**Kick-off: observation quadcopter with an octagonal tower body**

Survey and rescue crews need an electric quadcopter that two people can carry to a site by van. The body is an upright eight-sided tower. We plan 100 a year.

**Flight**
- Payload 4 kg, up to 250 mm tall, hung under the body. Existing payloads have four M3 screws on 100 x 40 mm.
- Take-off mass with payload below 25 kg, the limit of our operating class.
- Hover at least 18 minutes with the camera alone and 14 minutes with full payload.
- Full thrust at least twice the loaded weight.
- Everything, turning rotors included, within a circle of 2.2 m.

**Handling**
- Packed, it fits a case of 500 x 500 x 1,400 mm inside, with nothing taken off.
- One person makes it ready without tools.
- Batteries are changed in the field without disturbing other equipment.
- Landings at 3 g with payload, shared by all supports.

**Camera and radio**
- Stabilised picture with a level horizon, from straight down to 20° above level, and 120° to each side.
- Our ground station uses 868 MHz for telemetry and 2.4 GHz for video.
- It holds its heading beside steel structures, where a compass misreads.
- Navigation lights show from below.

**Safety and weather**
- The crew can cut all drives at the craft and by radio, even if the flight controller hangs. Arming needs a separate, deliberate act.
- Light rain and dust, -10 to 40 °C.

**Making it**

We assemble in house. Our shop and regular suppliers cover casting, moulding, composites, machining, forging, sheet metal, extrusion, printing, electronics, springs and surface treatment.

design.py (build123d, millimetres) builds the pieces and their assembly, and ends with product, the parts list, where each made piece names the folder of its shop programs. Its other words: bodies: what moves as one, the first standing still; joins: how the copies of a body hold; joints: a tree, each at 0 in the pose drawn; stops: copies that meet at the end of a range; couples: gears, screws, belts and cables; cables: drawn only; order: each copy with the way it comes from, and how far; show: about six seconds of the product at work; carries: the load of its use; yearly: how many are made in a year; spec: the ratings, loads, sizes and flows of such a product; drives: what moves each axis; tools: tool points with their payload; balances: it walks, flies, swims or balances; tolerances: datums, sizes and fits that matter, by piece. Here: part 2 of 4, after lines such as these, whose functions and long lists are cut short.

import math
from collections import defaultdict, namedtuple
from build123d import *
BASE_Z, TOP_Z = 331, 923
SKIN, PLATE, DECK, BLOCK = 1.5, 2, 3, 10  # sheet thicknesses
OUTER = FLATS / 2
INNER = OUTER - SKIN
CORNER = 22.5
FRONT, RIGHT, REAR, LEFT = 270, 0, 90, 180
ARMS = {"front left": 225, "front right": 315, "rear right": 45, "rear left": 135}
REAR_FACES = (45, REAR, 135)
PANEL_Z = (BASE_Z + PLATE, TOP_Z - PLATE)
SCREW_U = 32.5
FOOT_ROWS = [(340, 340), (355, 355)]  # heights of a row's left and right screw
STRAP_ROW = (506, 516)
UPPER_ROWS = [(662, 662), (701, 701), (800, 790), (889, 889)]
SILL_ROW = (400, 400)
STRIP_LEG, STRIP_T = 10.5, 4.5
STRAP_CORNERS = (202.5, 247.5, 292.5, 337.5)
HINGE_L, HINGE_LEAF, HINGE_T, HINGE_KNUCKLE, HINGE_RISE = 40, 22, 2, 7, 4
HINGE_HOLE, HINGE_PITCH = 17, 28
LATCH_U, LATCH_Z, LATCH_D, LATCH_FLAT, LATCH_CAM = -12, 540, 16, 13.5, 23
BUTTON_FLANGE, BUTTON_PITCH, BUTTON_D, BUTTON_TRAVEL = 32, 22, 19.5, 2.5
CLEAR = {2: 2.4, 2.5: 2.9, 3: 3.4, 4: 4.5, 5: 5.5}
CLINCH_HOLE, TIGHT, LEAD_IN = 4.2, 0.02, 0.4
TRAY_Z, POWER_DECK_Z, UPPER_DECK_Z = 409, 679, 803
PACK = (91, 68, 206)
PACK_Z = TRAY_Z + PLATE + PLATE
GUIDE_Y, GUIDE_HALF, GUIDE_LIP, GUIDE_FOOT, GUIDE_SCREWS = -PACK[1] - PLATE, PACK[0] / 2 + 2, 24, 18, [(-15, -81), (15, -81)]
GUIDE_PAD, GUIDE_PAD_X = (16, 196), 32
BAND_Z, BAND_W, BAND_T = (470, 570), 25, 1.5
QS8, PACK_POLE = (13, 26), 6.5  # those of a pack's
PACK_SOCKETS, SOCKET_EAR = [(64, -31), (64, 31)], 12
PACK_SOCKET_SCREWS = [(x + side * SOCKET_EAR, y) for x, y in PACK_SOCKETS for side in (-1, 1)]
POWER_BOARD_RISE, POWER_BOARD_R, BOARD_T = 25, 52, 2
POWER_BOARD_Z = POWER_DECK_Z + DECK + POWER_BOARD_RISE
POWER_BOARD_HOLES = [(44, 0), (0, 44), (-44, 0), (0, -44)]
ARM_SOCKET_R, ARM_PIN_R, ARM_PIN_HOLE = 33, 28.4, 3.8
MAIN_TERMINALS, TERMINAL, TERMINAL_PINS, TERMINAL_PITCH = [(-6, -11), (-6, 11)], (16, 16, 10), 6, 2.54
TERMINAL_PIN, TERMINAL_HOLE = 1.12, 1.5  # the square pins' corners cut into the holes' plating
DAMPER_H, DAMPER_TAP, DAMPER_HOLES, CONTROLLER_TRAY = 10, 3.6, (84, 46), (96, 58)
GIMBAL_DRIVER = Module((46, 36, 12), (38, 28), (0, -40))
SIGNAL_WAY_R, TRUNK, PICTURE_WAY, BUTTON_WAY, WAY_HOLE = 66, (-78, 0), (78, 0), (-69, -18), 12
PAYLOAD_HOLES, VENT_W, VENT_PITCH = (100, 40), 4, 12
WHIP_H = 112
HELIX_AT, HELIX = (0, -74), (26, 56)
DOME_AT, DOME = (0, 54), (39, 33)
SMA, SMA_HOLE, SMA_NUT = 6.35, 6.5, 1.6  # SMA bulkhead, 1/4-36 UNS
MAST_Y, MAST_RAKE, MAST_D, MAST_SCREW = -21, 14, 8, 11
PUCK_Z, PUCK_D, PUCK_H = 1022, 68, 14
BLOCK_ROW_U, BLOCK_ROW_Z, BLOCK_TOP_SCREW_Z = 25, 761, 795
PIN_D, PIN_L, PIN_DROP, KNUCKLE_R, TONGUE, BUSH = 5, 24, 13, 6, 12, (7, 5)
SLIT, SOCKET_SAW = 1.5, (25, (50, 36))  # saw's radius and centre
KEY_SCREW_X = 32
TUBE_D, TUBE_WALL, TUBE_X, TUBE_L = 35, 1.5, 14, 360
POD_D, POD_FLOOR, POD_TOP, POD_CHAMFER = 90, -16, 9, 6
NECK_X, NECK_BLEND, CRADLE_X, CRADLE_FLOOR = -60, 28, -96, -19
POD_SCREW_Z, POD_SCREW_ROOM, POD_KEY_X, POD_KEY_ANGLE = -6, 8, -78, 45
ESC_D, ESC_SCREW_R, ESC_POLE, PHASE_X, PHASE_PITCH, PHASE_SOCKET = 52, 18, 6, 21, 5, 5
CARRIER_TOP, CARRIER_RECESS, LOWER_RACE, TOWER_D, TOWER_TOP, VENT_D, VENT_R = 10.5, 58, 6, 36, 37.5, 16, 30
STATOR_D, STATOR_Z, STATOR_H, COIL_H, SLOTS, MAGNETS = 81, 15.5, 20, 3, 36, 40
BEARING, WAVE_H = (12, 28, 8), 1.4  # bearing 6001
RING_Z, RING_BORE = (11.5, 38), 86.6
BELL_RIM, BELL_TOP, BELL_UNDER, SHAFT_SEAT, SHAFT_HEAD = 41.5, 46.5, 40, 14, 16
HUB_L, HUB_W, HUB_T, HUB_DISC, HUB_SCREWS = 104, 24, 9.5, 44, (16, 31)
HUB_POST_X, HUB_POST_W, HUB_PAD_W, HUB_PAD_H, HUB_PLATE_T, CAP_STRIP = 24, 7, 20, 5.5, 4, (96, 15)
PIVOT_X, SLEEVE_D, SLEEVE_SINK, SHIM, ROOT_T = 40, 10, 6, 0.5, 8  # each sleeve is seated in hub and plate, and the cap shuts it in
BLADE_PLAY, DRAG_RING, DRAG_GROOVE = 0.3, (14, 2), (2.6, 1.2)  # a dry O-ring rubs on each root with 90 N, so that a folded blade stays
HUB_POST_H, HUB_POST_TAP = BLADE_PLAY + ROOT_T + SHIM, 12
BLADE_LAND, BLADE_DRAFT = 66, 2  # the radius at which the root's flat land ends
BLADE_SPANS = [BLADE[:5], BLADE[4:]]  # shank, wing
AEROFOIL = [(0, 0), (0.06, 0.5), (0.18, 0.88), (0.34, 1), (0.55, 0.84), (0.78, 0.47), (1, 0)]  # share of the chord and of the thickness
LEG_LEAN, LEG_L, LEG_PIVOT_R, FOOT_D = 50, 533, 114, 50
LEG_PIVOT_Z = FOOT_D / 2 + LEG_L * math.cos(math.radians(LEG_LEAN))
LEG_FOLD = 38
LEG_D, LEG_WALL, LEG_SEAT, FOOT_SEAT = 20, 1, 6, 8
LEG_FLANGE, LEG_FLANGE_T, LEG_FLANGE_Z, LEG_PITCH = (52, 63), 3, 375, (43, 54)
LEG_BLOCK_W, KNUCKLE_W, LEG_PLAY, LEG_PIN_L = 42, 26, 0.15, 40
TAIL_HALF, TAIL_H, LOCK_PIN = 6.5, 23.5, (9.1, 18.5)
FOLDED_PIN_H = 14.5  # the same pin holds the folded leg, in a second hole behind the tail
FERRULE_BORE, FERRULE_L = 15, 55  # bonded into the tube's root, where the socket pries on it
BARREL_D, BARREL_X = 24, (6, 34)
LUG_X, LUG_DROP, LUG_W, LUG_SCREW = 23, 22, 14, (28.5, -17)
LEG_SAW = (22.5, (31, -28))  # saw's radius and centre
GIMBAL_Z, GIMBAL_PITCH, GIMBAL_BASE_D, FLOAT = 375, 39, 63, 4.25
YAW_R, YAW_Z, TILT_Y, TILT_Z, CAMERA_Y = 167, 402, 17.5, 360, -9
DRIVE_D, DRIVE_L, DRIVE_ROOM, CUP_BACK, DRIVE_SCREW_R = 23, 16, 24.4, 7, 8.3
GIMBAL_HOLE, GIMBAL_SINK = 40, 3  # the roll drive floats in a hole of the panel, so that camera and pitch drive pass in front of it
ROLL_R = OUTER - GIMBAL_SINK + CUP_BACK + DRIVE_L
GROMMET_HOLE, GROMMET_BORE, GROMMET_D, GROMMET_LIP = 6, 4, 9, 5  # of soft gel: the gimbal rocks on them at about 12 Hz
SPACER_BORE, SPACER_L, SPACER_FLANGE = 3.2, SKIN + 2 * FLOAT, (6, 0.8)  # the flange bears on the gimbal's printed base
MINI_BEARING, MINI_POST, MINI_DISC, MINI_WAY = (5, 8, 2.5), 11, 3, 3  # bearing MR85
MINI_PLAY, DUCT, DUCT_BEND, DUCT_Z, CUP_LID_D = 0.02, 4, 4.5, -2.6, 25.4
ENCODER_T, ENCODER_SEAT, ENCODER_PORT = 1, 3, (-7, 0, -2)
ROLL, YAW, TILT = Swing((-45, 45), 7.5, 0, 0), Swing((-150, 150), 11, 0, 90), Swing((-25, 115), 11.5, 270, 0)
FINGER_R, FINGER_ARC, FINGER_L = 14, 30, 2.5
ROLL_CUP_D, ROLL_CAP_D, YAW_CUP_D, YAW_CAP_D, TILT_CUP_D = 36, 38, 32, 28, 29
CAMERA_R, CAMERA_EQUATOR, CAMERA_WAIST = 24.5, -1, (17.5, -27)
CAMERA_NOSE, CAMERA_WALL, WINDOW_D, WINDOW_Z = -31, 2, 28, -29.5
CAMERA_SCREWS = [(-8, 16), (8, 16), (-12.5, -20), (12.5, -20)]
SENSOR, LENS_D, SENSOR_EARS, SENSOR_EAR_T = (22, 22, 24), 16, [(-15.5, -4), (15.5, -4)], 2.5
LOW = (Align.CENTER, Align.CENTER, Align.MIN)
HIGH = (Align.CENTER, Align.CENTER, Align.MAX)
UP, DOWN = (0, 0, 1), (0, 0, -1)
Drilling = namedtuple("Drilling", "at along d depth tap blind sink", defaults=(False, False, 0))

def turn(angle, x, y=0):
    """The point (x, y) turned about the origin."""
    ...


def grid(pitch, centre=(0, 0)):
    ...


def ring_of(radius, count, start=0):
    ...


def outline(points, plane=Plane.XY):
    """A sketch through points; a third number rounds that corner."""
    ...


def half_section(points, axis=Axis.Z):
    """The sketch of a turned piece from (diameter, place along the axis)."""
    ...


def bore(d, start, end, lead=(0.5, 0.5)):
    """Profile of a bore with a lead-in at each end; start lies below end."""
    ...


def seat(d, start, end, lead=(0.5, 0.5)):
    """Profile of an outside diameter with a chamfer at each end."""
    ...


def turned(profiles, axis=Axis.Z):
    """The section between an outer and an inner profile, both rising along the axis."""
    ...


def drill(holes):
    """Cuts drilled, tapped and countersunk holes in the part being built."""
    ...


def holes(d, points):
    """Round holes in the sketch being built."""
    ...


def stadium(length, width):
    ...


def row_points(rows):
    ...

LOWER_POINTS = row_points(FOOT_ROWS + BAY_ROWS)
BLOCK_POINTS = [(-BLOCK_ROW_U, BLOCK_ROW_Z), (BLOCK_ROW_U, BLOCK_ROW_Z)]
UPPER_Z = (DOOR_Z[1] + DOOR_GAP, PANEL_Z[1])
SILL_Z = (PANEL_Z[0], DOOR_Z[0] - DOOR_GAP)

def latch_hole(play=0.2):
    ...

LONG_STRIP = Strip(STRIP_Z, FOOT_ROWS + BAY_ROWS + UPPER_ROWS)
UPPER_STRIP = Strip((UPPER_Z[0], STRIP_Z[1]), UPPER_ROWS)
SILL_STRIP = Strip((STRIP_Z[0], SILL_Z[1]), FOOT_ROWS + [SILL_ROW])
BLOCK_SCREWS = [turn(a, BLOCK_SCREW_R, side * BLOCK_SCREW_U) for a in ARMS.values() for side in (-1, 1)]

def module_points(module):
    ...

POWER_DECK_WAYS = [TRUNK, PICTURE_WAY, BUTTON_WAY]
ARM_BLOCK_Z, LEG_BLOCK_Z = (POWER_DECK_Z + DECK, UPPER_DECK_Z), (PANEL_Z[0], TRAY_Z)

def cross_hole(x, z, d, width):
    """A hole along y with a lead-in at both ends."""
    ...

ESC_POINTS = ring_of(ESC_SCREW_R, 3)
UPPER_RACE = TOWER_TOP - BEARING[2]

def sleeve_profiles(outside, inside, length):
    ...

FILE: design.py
SPACER_TURNED = sleeve_profiles(16, BEARING[0] + 0.2, UPPER_RACE - LOWER_RACE - BEARING[2])
THRUST_TURNED = sleeve_profiles(16.5, CLEAR[5], PLATE)
SLEEVE_TURNED = sleeve_profiles(SLEEVE_D + TIGHT, 7, SLEEVE_SINK + HUB_POST_H + HUB_PLATE_T - 0.3)


def turned_piece(profiles):
    with BuildPart() as piece:
        revolve(turned(profiles), Axis.Z)
    return piece.part


def make_bearing_spacer():
    return turned_piece(SPACER_TURNED)


def make_end_washer():
    return turned_piece(THRUST_TURNED)


def make_blade_sleeve():
    return turned_piece(SLEEVE_TURNED)


# ---- Propeller
PIVOTS, HUB_POSTS = [(-PIVOT_X, 0), (PIVOT_X, 0)], [(-HUB_POST_X, 0), (HUB_POST_X, 0)]


def hub_plan():
    with BuildSketch() as plan:
        SlotOverall(HUB_L, HUB_W)
        Circle(HUB_DISC / 2)
        fillet(plan.vertices().filter_by(lambda v: abs(v.X) < HUB_DISC / 2 and abs(v.Y) > 1), 6)
    return plan.sketch


def hub_posts():
    """They carry the plate, and stop the blades when they fold."""
    with BuildSketch() as posts, Locations(*HUB_POSTS):
        SlotOverall(HUB_W, HUB_POST_W, 90)
    return posts.sketch


def hub_pad():
    """The posts, and the lower web between them."""
    with BuildSketch() as pad:
        add(hub_posts())
        Rectangle(2 * HUB_POST_X, HUB_PAD_W)
        fillet(pad.vertices().filter_by(lambda v: abs(v.X) < HUB_POST_X and abs(abs(v.Y) - HUB_PAD_W / 2) < 0.01), 3.2)
    return pad.sketch


def make_hub():
    with BuildPart() as hub:
        extrude(hub_plan(), DECK)
        extrude(stadium(HUB_L, HUB_W), HUB_T)
        extrude(hub_pad(), HUB_T + HUB_PAD_H)
        extrude(hub_posts(), HUB_T + HUB_POST_H)
        drill([Drilling((0, 0, 0), UP, SHAFT_HEAD, HUB_T + HUB_PAD_H, sink=SHAFT_HEAD + 2 * LEAD_IN)] + [Drilling((x, y, 0), UP, CLEAR[3], DECK) for x, y in grid(HUB_SCREWS)])
        drill([Drilling((x, y, HUB_T + HUB_POST_H), DOWN, 4, HUB_POST_TAP, tap=True, blind=True) for x, y in HUB_POSTS])
        drill([Drilling((x, y, HUB_T), DOWN, SLEEVE_D, SLEEVE_SINK, sink=SLEEVE_D + 2 * LEAD_IN) for x, y in PIVOTS])
        with BuildSketch(Plane.XY.offset(HUB_T)), Locations(*PIVOTS):
            Circle((sum(DRAG_RING) + DRAG_GROOVE[0]) / 2)
            Circle((sum(DRAG_RING) - DRAG_GROOVE[0]) / 2, mode=Mode.SUBTRACT)
        extrude(amount=-DRAG_GROOVE[1], mode=Mode.SUBTRACT)
    return hub.part


def hub_strip(length, width):
    with BuildSketch() as strip:
        SlotOverall(length, width)
        holes(CLEAR[4], HUB_POSTS)
    return strip.sketch


HUB_PLATE_HOLES = [Drilling((x, y, 0), UP, SLEEVE_D + 0.05, HUB_PLATE_T, sink=SLEEVE_D + 2 * LEAD_IN) for x, y in PIVOTS]


def make_hub_plate():
    with BuildPart() as plate:
        extrude(hub_strip(HUB_L, HUB_W), HUB_PLATE_T)
        drill(HUB_PLATE_HOLES)
    return plate.part


def make_hub_cap():
    with BuildPart() as cap:
        extrude(hub_strip(*CAP_STRIP), SKIN)
    return cap.part


def aerofoil(row, hand):
    """A cambered section across the blade."""
    x, lead, trail, lead_z, trail_z, thick, edge = row
    draft = edge / 2 * math.tan(math.radians(BLADE_DRAFT))
    top, under = ([Vector(x, hand * (lead - draft + (trail - lead + 2 * draft) * t), lead_z + (trail_z - lead_z) * t + way * (edge / 2 + (thick - edge) * share * full))
                   for t, full in AEROFOIL] for way, share in ((1, 0.85), (-1, 0.15)))
    with BuildLine() as section:
        Spline(*top)
        Polyline(top[-1], (x, hand * trail, trail_z), under[-1])
        Spline(*under[::-1])
        Polyline(under[0], (x, hand * lead, lead_z), top[0])
    return Face(section.wire())


def blade(hand):  # the origin is on the rotor's axis, in the middle of the root's thickness
    heel = PIVOT_X - HUB_W / 2
    with BuildPart() as part:
        with BuildSketch(), Locations(((heel + BLADE_LAND) / 2, 0)):
            SlotOverall(BLADE_LAND - heel, HUB_W)
        extrude(amount=ROOT_T / 2, both=True)
        for rows in BLADE_SPANS:
            loft([aerofoil(row, hand) for row in rows])
        drill([Drilling((PIVOT_X, 0, -ROOT_T / 2), UP, SLEEVE_D + 0.1, ROOT_T)])
    return part.part


def make_left_blade():  # turns anticlockwise, seen from above
    return blade(1)


def make_right_blade():
    return blade(-1)


# ---- Leg
BLOCK_BACK = OUTER - LEG_PIVOT_R
BLOCK_FACE = BLOCK_BACK + LEG_FLANGE_T
BLOCK_NOSE, CHEEK_TOP, CHEEK_BOTTOM = 14.5, 29, -14.5
CHEEK_EDGE = [(6, CHEEK_TOP, 5), (BLOCK_NOSE, 21, 5), (BLOCK_NOSE, 13, 6), (8, -6, 6), (-6, CHEEK_BOTTOM)]
# floor and upper end of each step in the slot; the ledge at x = -TAIL_HALF takes the landing load
SLOT_STEPS = [(7, 40), (-TAIL_HALF, TAIL_H + 3.1), (BLOCK_FACE, 17)]
SLOT_HALF, SLOT_CORNER = KNUCKLE_W / 2 + LEG_PLAY, 3.2
REST_W, REST_Z = 12, (-21, -16)  # the folded leg lies on this pad
REST_X = round((-REST_Z[1] * math.sin(math.radians(LEG_LEAN - LEG_FOLD)) - KNUCKLE_W / 2) / math.cos(math.radians(LEG_LEAN - LEG_FOLD)), 1)
LOCK_HOLES = [LOCK_PIN, turn(-LEG_FOLD, -LOCK_PIN[0], FOLDED_PIN_H)]
LEG_FLANGE_V = LEG_FLANGE_Z - LEG_PIVOT_Z
LEG_FLANGE_HOLES = [Drilling((BLOCK_FACE, y, z), (-1, 0, 0), CLEAR[4], LEG_FLANGE_T) for y, z in grid(LEG_PITCH, (0, LEG_FLANGE_V))]


def leg_flange_outline():
    with BuildSketch(Plane.YZ.offset(BLOCK_BACK)) as plate:
        with Locations((0, LEG_FLANGE_V)):
            RectangleRounded(*LEG_FLANGE, 4.5)
    return plate.sketch


def leg_block_side():
    return outline([(BLOCK_FACE, CHEEK_TOP), *CHEEK_EDGE, (BLOCK_FACE, CHEEK_BOTTOM)], Plane.XZ)


def slot_step(floor, end):
    return outline([(-SLOT_HALF, -30), (SLOT_HALF, -30), (SLOT_HALF, end, SLOT_CORNER), (-SLOT_HALF, end, SLOT_CORNER)], Plane.YZ.offset(floor))


def leg_rest():
    (low, high), half = REST_Z, REST_W / 2
    return outline([(-half, low), (half, low), (half, high), (-half, high)], Plane.YZ.offset(BLOCK_FACE))


def make_leg_block():
    with BuildPart() as block:
        extrude(leg_flange_outline(), LEG_FLANGE_T)
        extrude(leg_block_side(), LEG_BLOCK_W / 2, both=True)
        for floor, end in SLOT_STEPS:
            extrude(slot_step(floor, end), BLOCK_NOSE - floor, mode=Mode.SUBTRACT)
        extrude(leg_rest(), REST_X - BLOCK_FACE)
        drill(LEG_FLANGE_HOLES + cross_hole(0, 0, PIN_D - TIGHT, LEG_BLOCK_W))
        for at in LOCK_HOLES:
            drill(cross_hole(*at, PIN_D + 0.1, LEG_BLOCK_W))
    return block.part


def leg_socket_side():
    """Side view with x along the leg; the tail stands upright when the leg is spread."""
    r, drop = KNUCKLE_W / 2, 90 - LEG_LEAN
    front = (r - TAIL_HALF * math.sin(math.radians(drop))) / math.cos(math.radians(drop))
    tail = [turn(drop, *p) for p in ((TAIL_HALF, front), (TAIL_HALF, TAIL_H), (-TAIL_HALF, TAIL_H), (-TAIL_HALF, 0))]
    with BuildSketch(Plane.XZ) as side:
        add(outline([(0, 0), (0, -r), (LUG_X, -r), (LUG_X, -LUG_DROP, 3), (BARREL_X[1], -LUG_DROP), (BARREL_X[1], r), tail[0], (*tail[1], 2), (*tail[2], 2), tail[3]]))
        Circle(r)
        for near in ((LUG_X, -r), tail[0], turn(drop, -TAIL_HALF, math.sqrt(r * r - TAIL_HALF ** 2))):
            fillet(side.vertices().sort_by_distance((*near, 0))[0], 4.2)
    return side.sketch


def barrel_section():
    with BuildSketch() as section:
        Circle(BARREL_D / 2)
        Rectangle(LUG_W, LUG_DROP + 1, align=(Align.CENTER, Align.MAX))
        fillet(section.vertices().filter_by(lambda v: -BARREL_D / 2 < v.Y < -1), 4.2)
    return section.sketch


LEG_BORE = Drilling((BARREL_X[1], 0, 0), (-1, 0, 0), LEG_D + 0.05, BARREL_X[1] - LEG_SEAT, sink=LEG_D + 1)


def make_leg_socket():
    with BuildPart() as socket:
        extrude(leg_socket_side(), KNUCKLE_W / 2, both=True)
        with BuildSketch(Plane.YZ.offset(BARREL_X[0])):
            Circle(2 * LUG_DROP)
            add(barrel_section(), mode=Mode.SUBTRACT)
        extrude(amount=BARREL_X[1], mode=Mode.SUBTRACT)
        drill([LEG_BORE] + cross_hole(0, 0, PIN_D + 0.05, KNUCKLE_W))
        drill([Drilling((LUG_SCREW[0], 0, LUG_SCREW[1]), (0, -1, 0), CLEAR[4], LUG_W), Drilling((LUG_SCREW[0], 0, LUG_SCREW[1]), (0, 1, 0), 4, LUG_W, tap=True)])
        with Locations(Plane.XZ), Locations(LEG_SAW[1]):
            Cylinder(LEG_SAW[0], SLIT, mode=Mode.SUBTRACT)
    return socket.part


FERRULE_TURNED = sleeve_profiles(LEG_D - 2 * LEG_WALL - 0.15, FERRULE_BORE, FERRULE_L)


def make_leg_ferrule():
    return turned_piece(FERRULE_TURNED)


def make_foot():  # the leg comes in along z
    with BuildPart() as foot:
        Sphere(FOOT_D / 2)
        Cylinder(LEG_D / 2 + 1.5, FOOT_D / 2 - 1, align=LOW)
        drill([Drilling((0, 0, FOOT_D / 2), DOWN, LEG_D + 0.1, FOOT_D / 2 + FOOT_SEAT)])
    return foot.part


# ---- Gimbal. Its three drives are alike: the origin is the carrier's back, and the output face lies at z = DRIVE_L.
DRIVE_POINTS, MINI_LEAD_WAY = ring_of(DRIVE_SCREW_R, 3), turn(75, DRIVE_SCREW_R)
DISC_Z = DRIVE_L - MINI_DISC
POST_TOP = DISC_Z - 0.5
MINI_STATOR_Z, MINI_STATOR_H, MINI_SEAT = 5, 6, MINI_BEARING[1] + MINI_PLAY
GIMBAL_CARRIER_TURNED = (seat(DRIVE_D, 0, MINI_DISC, (0.3, 0)) + seat(MINI_POST + 1, MINI_DISC, MINI_STATOR_Z, (0, 0)) + seat(MINI_POST - 0.04, MINI_STATOR_Z, POST_TOP, (0, 0.3)),
                         bore(MINI_SEAT, 0, MINI_BEARING[2], (0.2, 0)) + bore(7, MINI_BEARING[2], POST_TOP - MINI_BEARING[2], (0, 0))
                         + bore(MINI_SEAT, POST_TOP - MINI_BEARING[2], POST_TOP, (0, 0.2)))
MAGNET_L = 3
GIMBAL_SHAFT_TURNED = (seat(MINI_BEARING[0] - MINI_PLAY, -MAGNET_L, POST_TOP, (0.1, 0)) + seat(6, POST_TOP, DISC_Z, (0, 0)) + seat(DRIVE_D - 1.25, DISC_Z, DISC_Z + 1.5, (0.3, 0))
                       + seat(DRIVE_D, DISC_Z + 1.5, DRIVE_L, (0, 0.3)), bore(MINI_WAY, -MAGNET_L, DRIVE_L, (0, 0)))
MINI_MOUTHS = [Drilling((0, 0, z), way, MINI_WAY, 1, sink=MINI_WAY + wider) for z, way, wider in ((-MAGNET_L, UP, 0.6), (DRIVE_L, DOWN, 1.6))]
GIMBAL_CARRIER_HOLES = [Drilling((x, y, 0), UP, 2, MINI_DISC, tap=True) for x, y in DRIVE_POINTS] + [Drilling((*MINI_LEAD_WAY, 0), UP, CLEAR[2], MINI_DISC)]
GIMBAL_SHAFT_HOLES = [Drilling((x, y, DRIVE_L), DOWN, 2, MINI_DISC, tap=True) for x, y in DRIVE_POINTS] + MINI_MOUTHS
SCREW_SEAT = 5
# where each drive lies in its link
ROLL_DRIVE = Plane((-DRIVE_L, 0, 0), x_dir=DOWN, z_dir=(1, 0, 0))
YAW_DRIVE = Plane((0, 0, DRIVE_L), x_dir=(1, 0, 0), z_dir=DOWN)
TILT_DRIVE = Plane((0, DRIVE_L, 0), x_dir=DOWN, z_dir=(0, -1, 0))
YAW_FROM_ROLL = (YAW_R - ROLL_R, 0, YAW_Z - GIMBAL_Z)
TILT_FROM_YAW = (0, TILT_Y, TILT_Z - YAW_Z)


def make_gimbal_carrier():
    with BuildPart() as carrier:
        revolve(turned(GIMBAL_CARRIER_TURNED), Axis.Z)
        drill(GIMBAL_CARRIER_HOLES)
    return carrier.part


def make_gimbal_shaft():
    with BuildPart() as shaft:
        revolve(turned(GIMBAL_SHAFT_TURNED), Axis.Z)
        drill(GIMBAL_SHAFT_HOLES)
    return shaft.part


def drive_cup(d, swing, edge):
    """The housing on a drive's fixed side, as a solid."""
    with BuildPart() as cup:
        revolve(turned((seat(d, -CUP_BACK, swing.cup_end, (edge, 0)), [])), Axis.Z)
    return cup.part


def sector(profile, start, arc):
    """A part of a ring, from its section as (diameter, height)."""
    with BuildPart() as part:
        revolve(Rot(0, 0, start) * half_section(profile), Axis.Z, arc)
    return part.part


def stop_finger(swing, root):
    """Reaches from the link on a drive's output, at the height root, into the cup's recess."""
    tip, out = swing.cup_end - FINGER_L, 2 * FINGER_R
    heel = [(DRIVE_D - 2, root), (DRIVE_D - 2, DRIVE_L + 0.5), (DRIVE_ROOM, DRIVE_L + 0.5)] if root > DRIVE_L else [(DRIVE_ROOM, root)]
    return sector([(DRIVE_ROOM, tip), (out, tip), (out, root), *heel], swing.finger_at - FINGER_ARC / 2, FINGER_ARC)


def cup_room(swing, lid=True):
    """Room for a drive and its stop; behind the encoder it is open but for three bosses, so that the leads can be plugged in."""
    (low, high), floor, out = swing.range, swing.cup_end - FINGER_L - 0.5, 2 * FINGER_R + 1.2
    with BuildPart() as room:
        revolve(turned((seat(DRIVE_D + 0.3, -CUP_BACK, MINI_DISC, (0, 0)) + seat(DRIVE_ROOM, MINI_DISC, DRIVE_L, (0, 0)), [])), Axis.Z)
        add(sector([(DRIVE_D, floor), (out, floor), (out, swing.cup_end), (DRIVE_D, swing.cup_end)], swing.finger_at + low - FINGER_ARC / 2, high - low + FINGER_ARC))
        with BuildSketch(Plane.XY.offset(-ENCODER_T)):
            with PolarLocations(DRIVE_SCREW_R + 3, len(DRIVE_POINTS)):
                SlotCenterToCenter(6, 4.6)
            holes(CLEAR[2], DRIVE_POINTS)
        extrude(amount=ENCODER_T - ENCODER_SEAT, mode=Mode.SUBTRACT)
        if lid:
            with Locations((0, 0, SKIN - CUP_BACK)):
                Cylinder(CUP_LID_D / 2 + 0.15, 2 * SKIN, align=HIGH)
    return room.part


def cap_room(swing):
    """Room in the link on a drive's output, for the rotor and its three screws."""
    with BuildPart() as room:
        revolve(half_section([(0, 6), (DRIVE_ROOM, 6), (DRIVE_ROOM, DRIVE_L - 1.5), (DRIVE_D + 0.3, DRIVE_L - 1.5), (DRIVE_D + 0.3, DRIVE_L), (0, DRIVE_L)]), Axis.Z)
        with Locations(*[(*turn(swing.clock, *p), DRIVE_L - 1) for p in DRIVE_POINTS]):
            Cylinder(CLEAR[2] / 2, SCREW_SEAT + 2, align=LOW)
            with Locations((0, 0, SCREW_SEAT + 1)):
                Cylinder(2.15, 6.5, align=LOW)
    return room.part


def duct(points):
    """A way with round bends for the leads through a printed link, open at both ends."""
    with BuildPart() as way:
        with BuildLine() as path:
            FilletPolyline(*points, radius=DUCT_BEND)
        with BuildSketch(Plane(points[0], z_dir=Vector(points[1]) - Vector(points[0]))):
            Circle(DUCT / 2)
        sweep(path=path.line)
    return way.part


def make_gimbal_base():  # built round the roll drive
    under = GIMBAL_SINK + FLOAT - CUP_BACK
    with BuildPart() as base:
        add(drive_cup(ROLL_CUP_D, ROLL, 0))
        with Locations((0, 0, under)):
            Cylinder(GIMBAL_BASE_D / 2, DECK, align=LOW)
        fillet(base.edges().filter_by(lambda e: abs(e.center().Z - under - DECK) < 0.01).sort_by(SortBy.RADIUS)[0], 3)
        add(cup_room(ROLL, lid=False), mode=Mode.SUBTRACT)
        drill([Drilling((x, y, under), UP, CLEAR[3], DECK) for x, y in grid((GIMBAL_PITCH, GIMBAL_PITCH))])
    return base.part


ROLL_DUCT_Z, YAW_DUCT_Y = YAW_FROM_ROLL[2] + DRIVE_L - DUCT_Z, TILT_Y + DRIVE_L - DUCT_Z
ROLL_DUCT = [(-3, 0, 0), (3.5, 0, 0), (3.5, 0, 31), (15, 0, 43), (30, 0, ROLL_DUCT_Z), (YAW_FROM_ROLL[0] - 10, 0, ROLL_DUCT_Z)]
YAW_DUCT = [(0, 0, 3), (0, 0, -4), (0, 17, -4), (0, 29, -13), (0, YAW_DUCT_Y, -26), (0, YAW_DUCT_Y, TILT_FROM_YAW[2] + 10)]


def make_roll_link():  # the origin is on the roll drive's output face
    yaw, end = Pos(YAW_FROM_ROLL) * YAW_DRIVE.location, YAW_FROM_ROLL[0] - 11
    with BuildPart() as link:
        extrude(outline([(-4, 12), (6, 12), (8, 33, 10), (end, 38), (end, 49.5), (14, 48.5, 14), (-3, 32, 14)], Plane.XZ), 7, both=True)
        fillet(link.edges().filter_by(lambda e: abs(abs(e.center().Y) - 7) < 0.01 and 13 < e.center().Z and e.center().X < end - 1), 2.5)
        revolve(outline([(-8, 0), (7, 0), (7, ROLL_CAP_D / 2, 2.5), (-8, ROLL_CAP_D / 2)]), Axis.X)
        add(yaw * drive_cup(YAW_CUP_D, YAW, 2))
        add([ROLL_DRIVE * cap_room(ROLL), yaw * cup_room(YAW)], mode=Mode.SUBTRACT)
        add(ROLL_DRIVE * stop_finger(ROLL, ROLL.cup_end + 1))
        add(duct(ROLL_DUCT), mode=Mode.SUBTRACT)
    return link.part


def make_yaw_link():  # the origin is on the yaw drive's output face
    tilt = Pos(TILT_FROM_YAW) * TILT_DRIVE.location
    with BuildPart() as link:
        extrude(outline([(8, 3), (19, 3, 14), (37, -12, 18), (40.2, -31), (28, -31), (26, -18, 14), (16, -10, 10), (8, -10)], Plane.YZ), 7, both=True)
        fillet(link.edges().filter_by(lambda e: abs(abs(e.center().X) - 7) < 0.01 and e.center().Y > 9 and e.center().Z > -30), 2)
        revolve(outline([(0, -11), (YAW_CAP_D / 2, -11, 2), (YAW_CAP_D / 2, 4.3), (0, 4.3)], Plane.XZ), Axis.Z)
        add(tilt * drive_cup(TILT_CUP_D, TILT, 0.8))
        add([YAW_DRIVE * cap_room(YAW), tilt * cup_room(TILT)], mode=Mode.SUBTRACT)
        add(YAW_DRIVE * stop_finger(YAW, YAW.cup_end + 1))
        add(duct(YAW_DUCT), mode=Mode.SUBTRACT)
    return link.part


def make_cup_lid():
    with BuildPart() as lid:
        Cylinder(CUP_LID_D / 2, SKIN, align=LOW)
    return lid.part


def camera_section(wall):
    """Half section of the camera's barrel, or of the room inside it."""
    r, (waist, z) = CAMERA_R - wall, CAMERA_WAIST
    nose = [(0, z)] if wall else [(waist - 0.6, z), (waist - 0.6, CAMERA_NOSE + 1), (waist - 1.6, CAMERA_NOSE), (0, CAMERA_NOSE)]
    with BuildSketch(Plane.XZ) as section:
        with BuildLine():
            CenterArc((0, CAMERA_EQUATOR), r, 0, 90)
            TangentArc((r, CAMERA_EQUATOR), (waist - wall, z), tangent=(0, -1))
            Polyline((waist - wall, z), *nose, (0, CAMERA_EQUATOR + r))
        make_face()
    return section.sketch


def camera_shell(side):  # the origin is on the pitch axis; the lens looks down
    face = TILT_Y - CAMERA_Y
    with BuildPart() as shell:
        revolve(camera_section(0), Axis((0, 0, 0), (0, 0, side)), 180)
        with BuildPart(mode=Mode.SUBTRACT):
            revolve(camera_section(CAMERA_WALL), Axis((0, 0, 0), (0, 0, side)), 180)
            with Locations((0, 0, SENSOR[2] / 2), (0, 0, -SENSOR[2] / 2)):  # ribs that guide the camera module to its screws
                Box(60, 60, 4, mode=Mode.SUBTRACT)
            with Locations(Plane.XZ), Locations(*CAMERA_SCREWS, *SENSOR_EARS * (side > 0)):
                Cylinder(3.2, 60, mode=Mode.SUBTRACT)
            if side > 0:
                with Locations(Plane.XZ.offset(SCREW_SEAT + 2 - face)):
                    Cylinder(DRIVE_D / 2 + 1, 8, align=HIGH, mode=Mode.SUBTRACT)
        if side > 0:
            with Locations(Plane.XZ.offset(-face)):
                Cylinder(DRIVE_D / 2, SCREW_SEAT + 1, align=LOW)
            add(Pos(0, face, 0) * TILT_DRIVE.location * stop_finger(TILT, DRIVE_L + SCREW_SEAT + 1))
        Box(*(v + 0.4 for v in SENSOR), mode=Mode.SUBTRACT)
        Cylinder(LENS_D / 2 + 0.3, 30, align=HIGH, mode=Mode.SUBTRACT)
        drill([Drilling((0, 0, CAMERA_NOSE), UP, WINDOW_D - 4, 7), Drilling((0, 0, WINDOW_Z - 0.15), UP, WINDOW_D + 0.4, SKIN + 0.3)])
        if side > 0:
            drill([Drilling((x, 0, z), (0, 1, 0), 1.7, 7) for x, z in CAMERA_SCREWS + SENSOR_EARS] + [Drilling((0, face, 0), (0, -1, 0), 5, 8)])
            drill([Drilling((x, 7, z), (0, 1, 0), 3.4, 14) for x, z in CAMERA_SCREWS])
            drill([Drilling((y, face, -x), (0, -1, 0), CLEAR[2], SCREW_SEAT) for x, y in DRIVE_POINTS])
            drill([Drilling((y, face - SCREW_SEAT, -x), (0, -1, 0), 4.3, 14) for x, y in DRIVE_POINTS])
        else:
            drill([Drilling((x, 0, z), (0, -1, 0), 2.5, 3) for x, z in CAMERA_SCREWS])
            drill([Drilling((x, -2.5, z), (0, -1, 0), 4.4, 25) for x, z in CAMERA_SCREWS])
    return shell.part


def make_camera_shell():
    return camera_shell(1)


def make_camera_cover():
    return camera_shell(-1)


def make_camera_window():
    with BuildPart() as window:
        Cylinder(WINDOW_D / 2, SKIN, align=LOW)
    return window.part


# ---- Bought parts, to their catalogue sizes
HEADS = {"ISO4762": {2: (3.8, 2), 3: (5.5, 3), 4: (7, 4)}, "ISO7380": {3: (5.7, 1.65), 4: (7.6, 2.2), 5: (9.5, 2.75)}, "ISO10642": {3: (6.7, 1.86)}, "LOW": {5: (9.5, 1.2)}}
KEYS = {2: 1.5, 3: 2.5, 4: 3, 5: 3}


def make_screw(standard, d, length):
    across, high = HEADS[standard][d]
    head = {"ISO7380": [(d, 0), (across, 0), (across, 0.15 * high), (0.85 * across, 0.6 * high), (0.55 * across, high), (0, high)],
            "ISO10642": [(d, -high), (across, 0), (0, 0)]}.get(standard, [(d, 0), (across, 0), (across, high - 0.3), (across - 0.6, high), (0, high)])
    with BuildPart() as screw:
        revolve(half_section([(0, -length), (0.8 * d, -length), (d, 0.1 * d - length), *head]), Axis.Z)
        with BuildSketch(Plane.XY.offset(head[-1][1])):
            RegularPolygon(KEYS[d] / (2 if standard == "ISO4762" else 2.5), 6, major_radius=False)
        extrude(amount=-0.55 * high, mode=Mode.SUBTRACT)
    return screw.part


def make_tapping_screw():
    return turned_piece(([(0.4, -8), (2.2, -6.3), (2.2, 0), (4.2, 0), (4.2, 1), (2.8, 1.8)], []))


def make_set_screw():
    return turned_piece((seat(3, -5, 0, (0.35, 0)), []))


def make_tube(outside, inside, length):
    with BuildPart() as tube:
        with BuildSketch():
            Circle(outside / 2)
            Circle(inside / 2, mode=Mode.SUBTRACT)
        extrude(amount=length)
    return tube.part


def make_hexagon(flats, d, length):
    with BuildPart() as nut:
        with BuildSketch():
            RegularPolygon(flats / 2, 6, major_radius=False)
            Circle(d / 2, mode=Mode.SUBTRACT)
        extrude(amount=length)
    return nut.part


def make_clinch_nut():
    return turned_piece(([(CLINCH_HOLE, -0.9), (CLINCH_HOLE, 0), (6.3, 0), (6.3, 1.5)], bore(3, -0.9, 1.5, (0, 0))))


def make_dowel(length):
    return turned_piece((seat(PIN_D, 0, length), []))


def make_o_ring(inside, cord):
    with BuildPart() as ring:
        Torus((inside + cord) / 2, cord / 2)
    return ring.part


def make_wave_washer():
    def crest(radius, sheet=0.3):
        wave = (WAVE_H - sheet) / 2
        return Edge.make_spline([(*turn(a, radius), wave + wave * math.cos(math.radians(3 * a))) for a in range(0, 360, 10)], periodic=True)
    with BuildPart() as washer:
        extrude(Face.make_surface_from_curves(crest(11.5), crest(13.8)), 0.3, dir=UP)
    return washer.part


def make_arm_tube():
    with BuildPart() as tube:
        add(make_tube(TUBE_D, TUBE_D - 2 * TUBE_WALL, TUBE_L))
        for angle, z in ((90, KEY_SCREW_X - TUBE_X), (90 + POD_KEY_ANGLE, TUBE_L + POD_KEY_X - NECK_X)):  # both in one jig
            drill([Drilling((*turn(angle, -TUBE_D), z), (*turn(angle, 1), 0), 3.1, 2 * TUBE_D)])
    return tube.part


def stator(outside, inside, height, slots, root):
    with BuildPart() as stack:
        with BuildSketch():
            Circle(outside / 2)
            Circle(inside / 2, mode=Mode.SUBTRACT)
            with PolarLocations(outside / 2, slots):
                Rectangle(outside - root, 1.2, mode=Mode.SUBTRACT)
            if root > inside + 20:
                holes(9, ring_of((inside + root) / 4, 8))
        extrude(amount=height)
    return stack.part


def make_stator():
    return stator(STATOR_D, TOWER_D, STATOR_H, SLOTS, 62)


def make_windings():  # the coil ends above and below the stack
    with BuildPart() as coils:
        for z in (-COIL_H, STATOR_H):
            with BuildSketch(Plane.XY.offset(z)):
                Circle(32)
                Circle(30.5, mode=Mode.SUBTRACT)
                with PolarLocations(35, SLOTS, 180 / SLOTS):
                    Rectangle(8, 4.6)
            extrude(amount=COIL_H)
    return coils.part


def make_magnet_ring():
    with BuildPart() as ring:
        add(Pos(0, 0, RING_Z[0]) * make_tube(POD_D, RING_BORE, RING_Z[1] - RING_Z[0]))
        with BuildSketch(Plane.XY.offset(STATOR_Z)):
            with PolarLocations(STATOR_D / 2 + 0.5, MAGNETS):
                Rectangle(2.6, 5.2, align=(Align.MIN, Align.CENTER))
        extrude(amount=STATOR_H)
    return ring.part


def make_speed_controller():  # heat spreader, potted board, transistors, capacitors, and sockets for the leads' bullet plugs
    with BuildPart() as esc:
        Cylinder(ESC_D / 2, 6.5, align=LOW)
        with Locations((0, 0, 6.5)):
            with Locations((6, 0)), GridLocations(8, 9, 2, 3):
                Box(5.5, 6.5, 1.2, align=LOW)
            with Locations((-4, -17), (-4, 17)):
                Cylinder(5, 10, align=LOW)
            with Locations((-18, 0)):
                Box(10, 2 * ESC_POLE + 8, 10, align=LOW)
            with Locations((PHASE_X, 0)):
                Box(5, 3 * PHASE_PITCH, PHASE_SOCKET, align=LOW)
        drill([Drilling((-23, k * ESC_POLE, 12.5), (1, 0, 0), 5.5 if k else 3.5, 7) for k in (-1, 0, 1)])
        drill([Drilling((PHASE_X, k * PHASE_PITCH, 6.5 + PHASE_SOCKET), DOWN, 3.5, PHASE_SOCKET) for k in (-1, 0, 1)])
        drill([Drilling((x, y, 0), UP, 3, 5.8) for x, y in ESC_POINTS])
    return esc.part


def make_gimbal_stator():
    return stator(19, MINI_POST, MINI_STATOR_H, 12, 14)


def make_gimbal_rotor():
    return turned_piece((seat(DRIVE_D, 4, DISC_Z + 1.5, (0, 0)), [(19.6, 4), (19.6, 12), (DRIVE_D - 1.2, 12), (DRIVE_D - 1.2, DISC_Z + 1.5)]))


def make_encoder_magnet():
    return turned_piece(([(8, -MAGNET_L), (8, -1.2), (6, -1.2), (6, 0)], bore(MINI_BEARING[0] + 0.04, -MAGNET_L, 0, (0, 0))))


def make_encoder_board():  # all its parts are on the rear: a socket, two Hall sensors and the motor's driver
    with BuildPart() as board:
        with BuildSketch():
            Circle(DRIVE_D / 2 - 0.5)
            holes(9, [(0, 0)])
            holes(2.2, DRIVE_POINTS)
            holes(1.5, [MINI_LEAD_WAY])
        extrude(amount=-ENCODER_T)
        with Locations((0, 0, -ENCODER_T)):
            with Locations(ENCODER_PORT[:2]):
                Box(3, 5, 2, align=HIGH)
            with PolarLocations(5.2, 2, 15, 180):
                Box(1.2, 2, 1, align=HIGH)
            with PolarLocations(7.7, 1, 300):
                Box(4, 4, 1, align=HIGH)
        with Locations(ENCODER_PORT):
            Box(3, 3.8, 1.2, align=(Align.MAX, Align.CENTER, Align.CENTER), mode=Mode.SUBTRACT)
    return board.part


def make_camera_module():
    with BuildPart() as camera:
        Box(*SENSOR)
        Cylinder(LENS_D / 2, -WINDOW_Z - SKIN - 0.5, align=HIGH)
        with BuildSketch(Plane.XZ):
            SlotCenterPoint((0, SENSOR_EARS[1][1]), SENSOR_EARS[1], 6)
            holes(2.4, SENSOR_EARS)
        extrude(amount=SENSOR_EAR_T)
        drill([Drilling((0, SENSOR[1] / 2, 0), (0, -1, 0), 3, 2)])  # the socket for its lead
    return camera.part

def make_grommet():  # as sold; the gimbal's base and backing squeeze it to the length of a spacer
    low = -SKIN - GROMMET_LIP
    outside = seat(GROMMET_D, low, -SKIN, (0.5, 0)) + seat(GROMMET_HOLE, -SKIN, 0, (0, 0)) + seat(GROMMET_D, 0, GROMMET_LIP, (0, 0.5))
    return turned_piece((outside, bore(GROMMET_BORE, low, GROMMET_LIP, (0.3, 0.3))))


def make_grommet_spacer():
    flange_d, flange_t = SPACER_FLANGE
    outside = seat(GROMMET_BORE, 0, SPACER_L - flange_t, (0, 0)) + seat(flange_d, SPACER_L - flange_t, SPACER_L, (0, 0))
    return turned_piece((outside, bore(SPACER_BORE, 0, SPACER_L, (0, 0))))


def make_cable_grommet(sheet):
    return turned_piece(([(13, -2), (14.5, 0), (WAY_HOLE, 0), (WAY_HOLE, sheet), (16, sheet), (16, sheet + 2)], bore(8, -2, sheet + 2, (1, 1))))


def make_lock_pin():
    return turned_piece((seat(PIN_D, -LEG_BLOCK_W - 3.5, 0, (0.7, 0)) + seat(7, 0, 2.5, (0, 0.5)), []))


def hinge_leaf(side):  # the origin is on the pin; the leaf's back lies at z = -HINGE_RISE
    third = HINGE_L / 3
    with BuildPart() as leaf:
        with Locations((side * (HINGE_LEAF + HINGE_KNUCKLE / 2 + 0.5) / 2, 0, -HINGE_RISE)):
            Box(HINGE_LEAF - HINGE_KNUCKLE / 2 - 0.5, HINGE_L, HINGE_T, align=LOW)
        for y in (-third, third) if side > 0 else (0,):
            width = third if side > 0 else third - 0.2
            with Locations(Location((0, y, 0), (90, 0, 0))):
                Cylinder(HINGE_KNUCKLE / 2, width)
            with Locations((side * 3, y, -HINGE_RISE)):
                Box(4, width, HINGE_T + 1, align=LOW)
        with Locations(Rot(90, 0, 0)):
            Cylinder(1.5 if side > 0 else 1.53, HINGE_L, mode=Mode.ADD if side > 0 else Mode.SUBTRACT)
        drill([Drilling((side * HINGE_HOLE, y * HINGE_PITCH / 2, -HINGE_RISE), UP, CLEAR[3], HINGE_T) for y in (-1, 1)])
    return leaf.part


LATCH_GRIP = SKIN + STRIP_T


def make_latch_body():
    with BuildPart() as body:
        extrude(latch_hole(0), -LATCH_GRIP + 0.2)
        revolve(half_section([(0, 0), (19, 0), (19, 1.2), (17.4, 2), (0, 2)]), Axis.Z)
        Cylinder(5.55, 20, mode=Mode.SUBTRACT)
    return body.part


def make_latch_cam():
    with BuildPart() as cam:
        with Locations((0, 0, 2)):
            Cylinder(5.5, LATCH_GRIP + 2, align=HIGH)
            Box(9, 1.6, 3, mode=Mode.SUBTRACT)
        extrude(outline([(6.5, -6.5, 6), (6.5, 6.5, 6), (-LATCH_CAM, 6.5, 3), (-LATCH_CAM, -6.5, 3)], Plane.XY.offset(-LATCH_GRIP)), -2)
    return cam.part


def make_latch_wing():  # turned by hand; its tongue sits in the cam's slot
    with BuildPart() as wing:
        with Locations((0, 0, 2)):
            Cylinder(5.5, 3, align=LOW)
            Box(8.8, 1.4, 1.3, align=HIGH)
        with Locations((0, 0, 2.5)):
            Box(26, 4, 12, align=LOW)
    return wing.part


def make_button_body():
    with BuildPart() as body:
        with BuildSketch():
            RectangleRounded(BUTTON_FLANGE, BUTTON_FLANGE, 2)
            holes(CLEAR[3], grid((BUTTON_PITCH, BUTTON_PITCH)))
        extrude(amount=DECK)
        Cylinder(BUTTON_D / 2 + 1, 8.5, align=LOW)
        Cylinder(BUTTON_D / 2 - 0.25, 30, align=HIGH)
        drill([Drilling((0, 0, 8.5), DOWN, 14.2, 6)])
    return body.part


def make_button_cap():
    with BuildPart() as cap:
        revolve(turned(([(14, 5.5), (14, 8.5 + BUTTON_TRAVEL), (BUTTON_D, 8.5 + BUTTON_TRAVEL), (BUTTON_D, 13.2), (BUTTON_D - 1.6, 14)], [])), Axis.Z)
        revolve(half_section([(7, 14), (8, 13.5), (11, 13.5), (12, 14)]), Axis.Z, mode=Mode.SUBTRACT)
    return cap.part


PORT_Y, PORT, PORT_DEPTH, AERIAL_STUB = 4.5, (7, 4), 2, 4
CONTROLLER_PORTS = {"gimbal": (-24, -4), "modem": (-24, -16), "receiver": (-12, -16), "switch": (0, -16), "arming": (12, -16), "puck": (24, -16), "video": (24, 4), "supply": (8, 16)}
SWITCH_PORTS = {"button": -16, "controller": 0, "modem": 20}


def aerial_stubs(size):
    return [(side * (size[0] / 2 - 5), 0, size[2]) for side in (-1, 1)]


def make_module(size, pitch, ends=PORT, top=(), side=(), aerials=False):
    """A cased unit with four M3 holes in its underside and two sockets in each end; on top it has further sockets or cooling ribs."""
    with BuildPart() as module:
        with BuildSketch():
            RectangleRounded(*size[:2], 3)
        extrude(amount=size[2])
        with Locations((0, 0, size[2])), Locations(*top) if top else GridLocations(0, 4, 1, size[1] // 4 - 2):
            Box(*(PORT if top else (size[0] - 20, 1.6)), 2 * PORT_DEPTH if top else 2, mode=Mode.SUBTRACT)
        with Locations((0, 0, size[2] / 2)), GridLocations(size[0], 2 * PORT_Y, 2, 2):
            Box(2 * PORT_DEPTH, *ends, mode=Mode.SUBTRACT)
        for x in side:
            with Locations((x, size[1] / 2, size[2] / 2)):
                Box(PORT[0], 2 * PORT_DEPTH, PORT[1], mode=Mode.SUBTRACT)
        if aerials:
            with Locations(*aerial_stubs(size)):
                Cylinder(SMA / 2, AERIAL_STUB, align=LOW)
        drill([Drilling((x, y, 0), UP, 3, 6.5) for x, y in grid(pitch)])
    return module.part


def make_pack():
    with BuildPart() as pack:
        Box(*PACK, align=LOW)
        fillet(pack.edges(), 4)
        with Locations((24, 0, PACK[2])):
            Box(24, 24, 10, align=LOW)  # where the leads leave
    return pack.part


def make_battery_strap():  # round both packs and the back of the guide
    def loop(out):
        x, back, front = PACK[0] / 2 + out, GUIDE_Y - SKIN - out, PACK[1] + out
        return outline([(-x, back, 0.1 + out), (x, back, 0.1 + out), (x, front, 3.9 + out), (-x, front, 3.9 + out)])
    with BuildPart() as strap:
        extrude(loop(BAND_T), BAND_W / 2, both=True)
        extrude(loop(0), BAND_W, both=True, mode=Mode.SUBTRACT)
    return strap.part


def keyed(width, height):
    """The outline of a power connector, which goes in one way round only."""
    return outline([(-width / 2, -height / 2), (width / 2, -height / 2), (width / 2, height / 2 - 2.5), (width / 2 - 2.5, height / 2), (2.5 - width / 2, height / 2), (-width / 2, height / 2 - 2.5)])


def power_socket(width, height):  # its mouth is on z = 0
    with BuildPart() as socket:
        extrude(keyed(width, height), -20)
        extrude(keyed(width - 2, height - 2), -9, mode=Mode.SUBTRACT)
    return socket.part


def make_pack_socket():
    with BuildPart() as socket:
        add(power_socket(*QS8))
        with Locations((0, 0, -9.5)):
            Box(2 * SOCKET_EAR + 8, 12, 5, align=HIGH)
        drill([Drilling((side * SOCKET_EAR, 0, -14.5), UP, 3, 5) for side in (-1, 1)])
    return socket.part


def power_plug(width, height):
    with BuildPart() as plug:
        extrude(keyed(width, height), 14)
        extrude(keyed(width - 2 + 2 * TIGHT, height - 2 + 2 * TIGHT), -8.5)
    return plug.part


LUG_END = (-26, 0, TERMINAL[2] + 4.5)


def make_main_terminal():  # press-fit terminal with its crimp lug bolted on
    with BuildPart() as terminal:
        Box(*TERMINAL, align=LOW)
        with GridLocations(TERMINAL_PITCH, TERMINAL_PITCH, TERMINAL_PINS, TERMINAL_PINS):
            Box(TERMINAL_PIN, TERMINAL_PIN, BOARD_T + 1, align=HIGH)
        with BuildSketch(Plane.XY.offset(TERMINAL[2])), Locations((-5, 0)):
            SlotOverall(25, 15)
        extrude(amount=2)
        with BuildSketch(Plane.XY.offset(TERMINAL[2] + 2)):
            RegularPolygon(6.5, 6, major_radius=False)
        extrude(amount=5.3)
        with Locations(Plane(LUG_END, z_dir=(1, 0, 0))):
            Cylinder(4.2, 14, align=LOW)
    return terminal.part


def make_damper():  # four of them carry the controller and its tray at 24 Hz, far under the blades' 80 Hz
    end = DAMPER_TAP + 0.6
    with BuildPart() as damper:
        revolve(turned(([(10, 0), (10, 2), (5.5, end), (5.5, DAMPER_H - end), (10, DAMPER_H - 2), (10, DAMPER_H)], [])), Axis.Z)
        drill([Drilling((0, 0, 0), UP, 3, DAMPER_TAP), Drilling((0, 0, DAMPER_H), DOWN, 3, DAMPER_TAP)])
    return damper.part


SMA_STUD = SKIN + PLATE + SMA_NUT + 5


def make_aerial_socket():  # the origin is on its flange, under the lid frame
    with BuildPart() as socket:
        with BuildSketch():
            RegularPolygon(4, 6, major_radius=False)
        extrude(amount=-2.5)
        Cylinder(SMA / 2, SMA_STUD, align=LOW)
        Cylinder(2, 9, align=HIGH)
    return socket.part


def aerial(profile):  # the origin is on the socket's nut
    with BuildPart() as part:
        revolve(turned((profile, [])), Axis.Z)
        drill([Drilling((0, 0, 0), UP, SMA, 5.5)])
    return part.part


def make_whip():
    top = WHIP_H - SMA_NUT
    return aerial([(8.6, 0), (8.6, 4), (7.8, 4.5), (7.8, 6), (8.6, 6.5), (8, 26), (8.6, 56), (6.8, 72), (6.6, top - 1), (5, top)])


def make_helix():
    d, top = HELIX[0], HELIX[1] - SMA_NUT
    return aerial([(d, 0), (d + 1.5, 1), (d + 1.5, 18), (d, 19), (d, top - 1), (d - 2, top)])


def make_dome():
    d, top = DOME[0], DOME[1] - SMA_NUT
    with BuildPart() as dome:
        add(aerial([(d - 3, 0), (d - 3, 7), (d, 8), (d, top - 2), (d - 4, top - 0.6), (d - 14, top - 0.6), (d - 15, top)]))
        with BuildSketch():
            RegularPolygon(d / 2, 8)
            Circle(10, mode=Mode.SUBTRACT)
        extrude(amount=6)
    return dome.part


def make_puck():
    with BuildPart() as puck:
        revolve(turned(([(PUCK_D - 10, 0), (PUCK_D - 1, 2), (PUCK_D, 7.5), (PUCK_D - 4, 9.5), (PUCK_D - 17, PUCK_H)], [])), Axis.Z)
        drill([Drilling((side * MAST_SCREW, 0, 0), UP, 3, 6) for side in (-1, 1)])
    return puck.part


# ---- Where every copy sits, in the order in which it is fitted
places, bodies = defaultdict(list), defaultdict(list, frame=[])
order, joins, joints, stops, couples, drives, cables = [], [], [], [], [], [], []
ORIGIN = Location()


def aim(at, along):
    return Plane(at, z_dir=along).location


def point(frame, at=(0, 0, 0)):
    return [round(v, 3) for v in (frame * Pos(*at)).position]


def heading(frame, along=UP):
    return [round(v, 5) for v in (frame * Pos(*along)).position - frame.position]


def copy_of(piece, where, body="frame"):
    places[piece].append(where)
    bodies[body].append(f"{piece}-{len(places[piece])}")
    return bodies[body][-1]


def put(steps, piece, where, body="frame", along=UP, travel=40):
    """Places copies, each of which comes in along its own axis; those that come the same way share a step."""
    names, ways = [], defaultdict(list)
    for at in where if isinstance(where, list) else [where]:
        names.append(copy_of(piece, at, body))
        ways[tuple(heading(at, along))].append(names[-1])
    steps += [{"put": some, "from": list(way), "travel": travel} for way, some in ways.items()]
    return names if isinstance(where, list) else names[0]


def put_unit(steps, pieces, where, along=UP, travel=40):
    """The fixed and the moving part of a bought unit, as (piece, body)."""
    names = [copy_of(piece, where, body) for piece, body in pieces]
    steps.append({"put": names, "from": heading(where, along), "travel": travel})
    return names


def put_group(steps, name, own_steps, way, travel):
    steps += [{"group": name, "steps": own_steps}, {"put": ["@" + name], "from": list(way), "travel": travel}]


def join(how, names, to):
    joins.extend([name, to, how] for name in (names if isinstance(names, list) else [names]))


def joint(name, kind, on, frame, at, axis, ends=(), **more):
    joints.append({"name": name, "type": kind, "on": on, "moves": name, "at": point(frame, at), "axis": heading(frame, axis), **more})
    stops.extend({"joint": name, "at": value, "between": pair} for value, pair in ends)


def on_face(angle, u, z, r=OUTER):
    """A place on a face of the tower, with z pointing outward."""
    return Rot(0, 0, angle) * Pos(r, u, z) * Plane.YZ.location


def above(points, z, frame=ORIGIN):
    return [frame * Pos(x, y, z) for x, y in points]


def below(points, z, frame=ORIGIN):
    return [frame * Pos(x, y, z) * Rot(180, 0, 0) for x, y in points]


def clinch(steps, where, sheet):
    join("press", put(steps, "Clinch nut", where, "door" if sheet == "Door-1" else "frame", travel=10), sheet)  # the sheet flows into the nut's groove


def inward(angle, points, r=INNER):
    return [on_face(angle, u, z, r) * Rot(180, 0, 0) for u, z in points]


def fit_lower_bay():
    put(order, "Floor", Pos(0, 0, BASE_Z))
    clinch(order, above(grid(PAYLOAD_HOLES), PANEL_Z[0]), "Floor-1")
    put(order, "Leg backing", [on_face(a, 0, LEG_BLOCK_Z[0], INNER - BLOCK) for a in ARMS.values()], along=(0, 1, 0))
    put(order, "Gimbal driver", Pos(*GIMBAL_DRIVER.at, PANEL_Z[0]), travel=90)
    put(order, "Screw M3x8", below(BLOCK_SCREWS + module_points(GIMBAL_DRIVER), BASE_Z))
    tray = []
    put(tray, "Battery tray", Pos(0, 0, TRAY_Z))
    join("glue", put(tray, "Battery pad", Pos(0, 0, TRAY_Z + PLATE)), "Battery tray-1")
    join("snap", put(tray, "Tray grommet", above([TRUNK, PICTURE_WAY], TRAY_Z)), "Battery tray-1")
    guide = []
    put(guide, "Battery guide", Pos(0, 0, TRAY_Z + PLATE))
    clinch(guide, above(GUIDE_SCREWS, TRAY_Z + PLATE + SKIN) + below(GUIDE_SCREWS, POWER_DECK_Z - SKIN), "Battery guide-1")
    pads = [on_face(REAR, side * GUIDE_PAD_X, PACK_Z + PACK[2] / 2, GUIDE_Y) for side in (-1, 1)]
    join("glue", put(guide, "Guide pad", pads), "Battery guide-1")
    put_group(tray, "battery guide", guide, UP, 30)
    put(tray, "Screw M3x6", below(GUIDE_SCREWS, TRAY_Z))
    put_group(order, "battery tray", tray, UP, 30)
    put(order, "Screw M3x8", above(BLOCK_SCREWS, TRAY_Z + PLATE))


ARM_PLUG_R, PACK_MOUTH_Z = ARM_SOCKET_R + 20, POWER_DECK_Z - 14.5
POWER_TOP = POWER_BOARD_Z + BOARD_T


PACK_MOUTHS = [Pos(x, y, PACK_MOUTH_Z) * Rot(0, 180, 0) for x, y in PACK_SOCKETS]


def arm_mouth(angle):
    return Rot(0, 0, angle) * Pos(ARM_PLUG_R, 0, POWER_TOP + 5) * Rot(0, 90, 0)


def under_strap(angle, u, z):
    return z in STRAP_ROW and (angle + math.copysign(CORNER, u)) % 360 in STRAP_CORNERS


def panel_screws(steps, angle, points):
    put(steps, "Screw M3x6", [on_face(angle, *p) for p in points if not under_strap(angle, *p)])


def backing_screws(angle):
    put(order, "Screw M3x8", [on_face(angle, *p) for p in BLOCK_POINTS])
    put(order, "Low screw M5x10", on_face(angle, 0, BLOCK_TOP_SCREW_Z))


def put_strip(steps, piece, strip, angle, side):
    """The corner strip behind a face's left (-1) or right edge; panels and lid are bedded on sealing tape, which is not drawn."""
    put(steps, piece, Rot(0, 0, angle + side * CORNER) * Pos(0, 0, strip.span[0]), along=(*turn(-side * CORNER, -1), 0))


def fit_posts():
    """Each leg's panel is screwed to its corner strips first; the leg block's screws then stand it on the lower bay."""
    for side, angle in ARMS.items():
        post, rear = [], math.copysign(1, REAR - angle)
        if angle in REAR_FACES:
            put(post, "Leg panel", on_face(angle, 0, SILL_Z[0], INNER) if rear > 0 else on_face(angle, 0, SILL_Z[0]) * Rot(0, 180, 0))
            put_strip(post, "Long strip", LONG_STRIP, angle, -rear)
            put_strip(post, "Sill strip", SILL_STRIP, angle, rear)
            panel_screws(post, angle, row_points(FOOT_ROWS) + [(rear * SCREW_U, SILL_ROW[0])])
        else:
            put(post, "Arm panel", on_face(angle, 0, PANEL_Z[0], INNER))
            for edge in (-1, 1):
                put_strip(post, "Long strip", LONG_STRIP, angle, edge)
            panel_screws(post, angle, LOWER_POINTS + row_points(UPPER_ROWS))
        put_group(order, side + " post", post, (*turn(angle, 1), 0), 40)
        fit_leg_root(side, angle)


def fit_power_deck():
    """It is lowered between the posts and screwed to the front pair; the rear arms' panels then tie it to the others."""
    top = POWER_DECK_Z + DECK
    deck, board = [], []
    put(deck, "Power deck", Pos(0, 0, POWER_DECK_Z))
    join("snap", put(deck, "Cable grommet", above(POWER_DECK_WAYS, POWER_DECK_Z)), "Power deck-1")
    put(deck, "Pack socket", PACK_MOUTHS)
    put(deck, "Screw M3x8", above(PACK_SOCKET_SCREWS, top))
    put(deck, "Standoff M3x25", above(POWER_BOARD_HOLES, top))
    put(deck, "Screw M3x8", below(POWER_BOARD_HOLES, POWER_DECK_Z))
    put(board, "Power board", Pos(0, 0, POWER_BOARD_Z))
    join("solder", put(board, "Arm power socket", [arm_mouth(a) for a in ARMS.values()], along=(-1, 0, 0)), "Power board-1")
    join("press", put(board, "Main terminal", above(MAIN_TERMINALS, POWER_TOP)), "Power board-1")
    put_group(deck, "power board", board, UP, 30)
    put(deck, "Screw M3x6", above(POWER_BOARD_HOLES, POWER_TOP))
    put(deck, "Arm backing", [on_face(a, 0, ARM_BLOCK_Z[0], INNER - BLOCK) for a in ARMS.values()], along=(0, 1, 0))
    put(deck, "Screw M3x8", below(BLOCK_SCREWS, POWER_DECK_Z))
    put_group(order, "power deck", deck, UP, TOP_Z - PACK_MOUTH_Z + 10)
    for angle in (FRONT - 45, FRONT + 45):
        backing_screws(angle)
    put(order, "Screw M3x6", above(GUIDE_SCREWS, top))
    for angle, rear in ((REAR - 45, 1), (REAR + 45, -1)):
        wall, points = [], row_points(UPPER_ROWS)
        put(wall, "Upper arm panel", on_face(angle, 0, UPPER_Z[0], INNER))
        put_strip(wall, "Upper strip", UPPER_STRIP, angle, rear)
        panel_screws(wall, angle, [p for p in points if p[0] * rear > 0])
        put_group(order, f"upper wall {angle}", wall, (*turn(angle, 1), 0), 40)
        panel_screws(order, angle, [p for p in points if p[0] * rear < 0])
        backing_screws(angle)
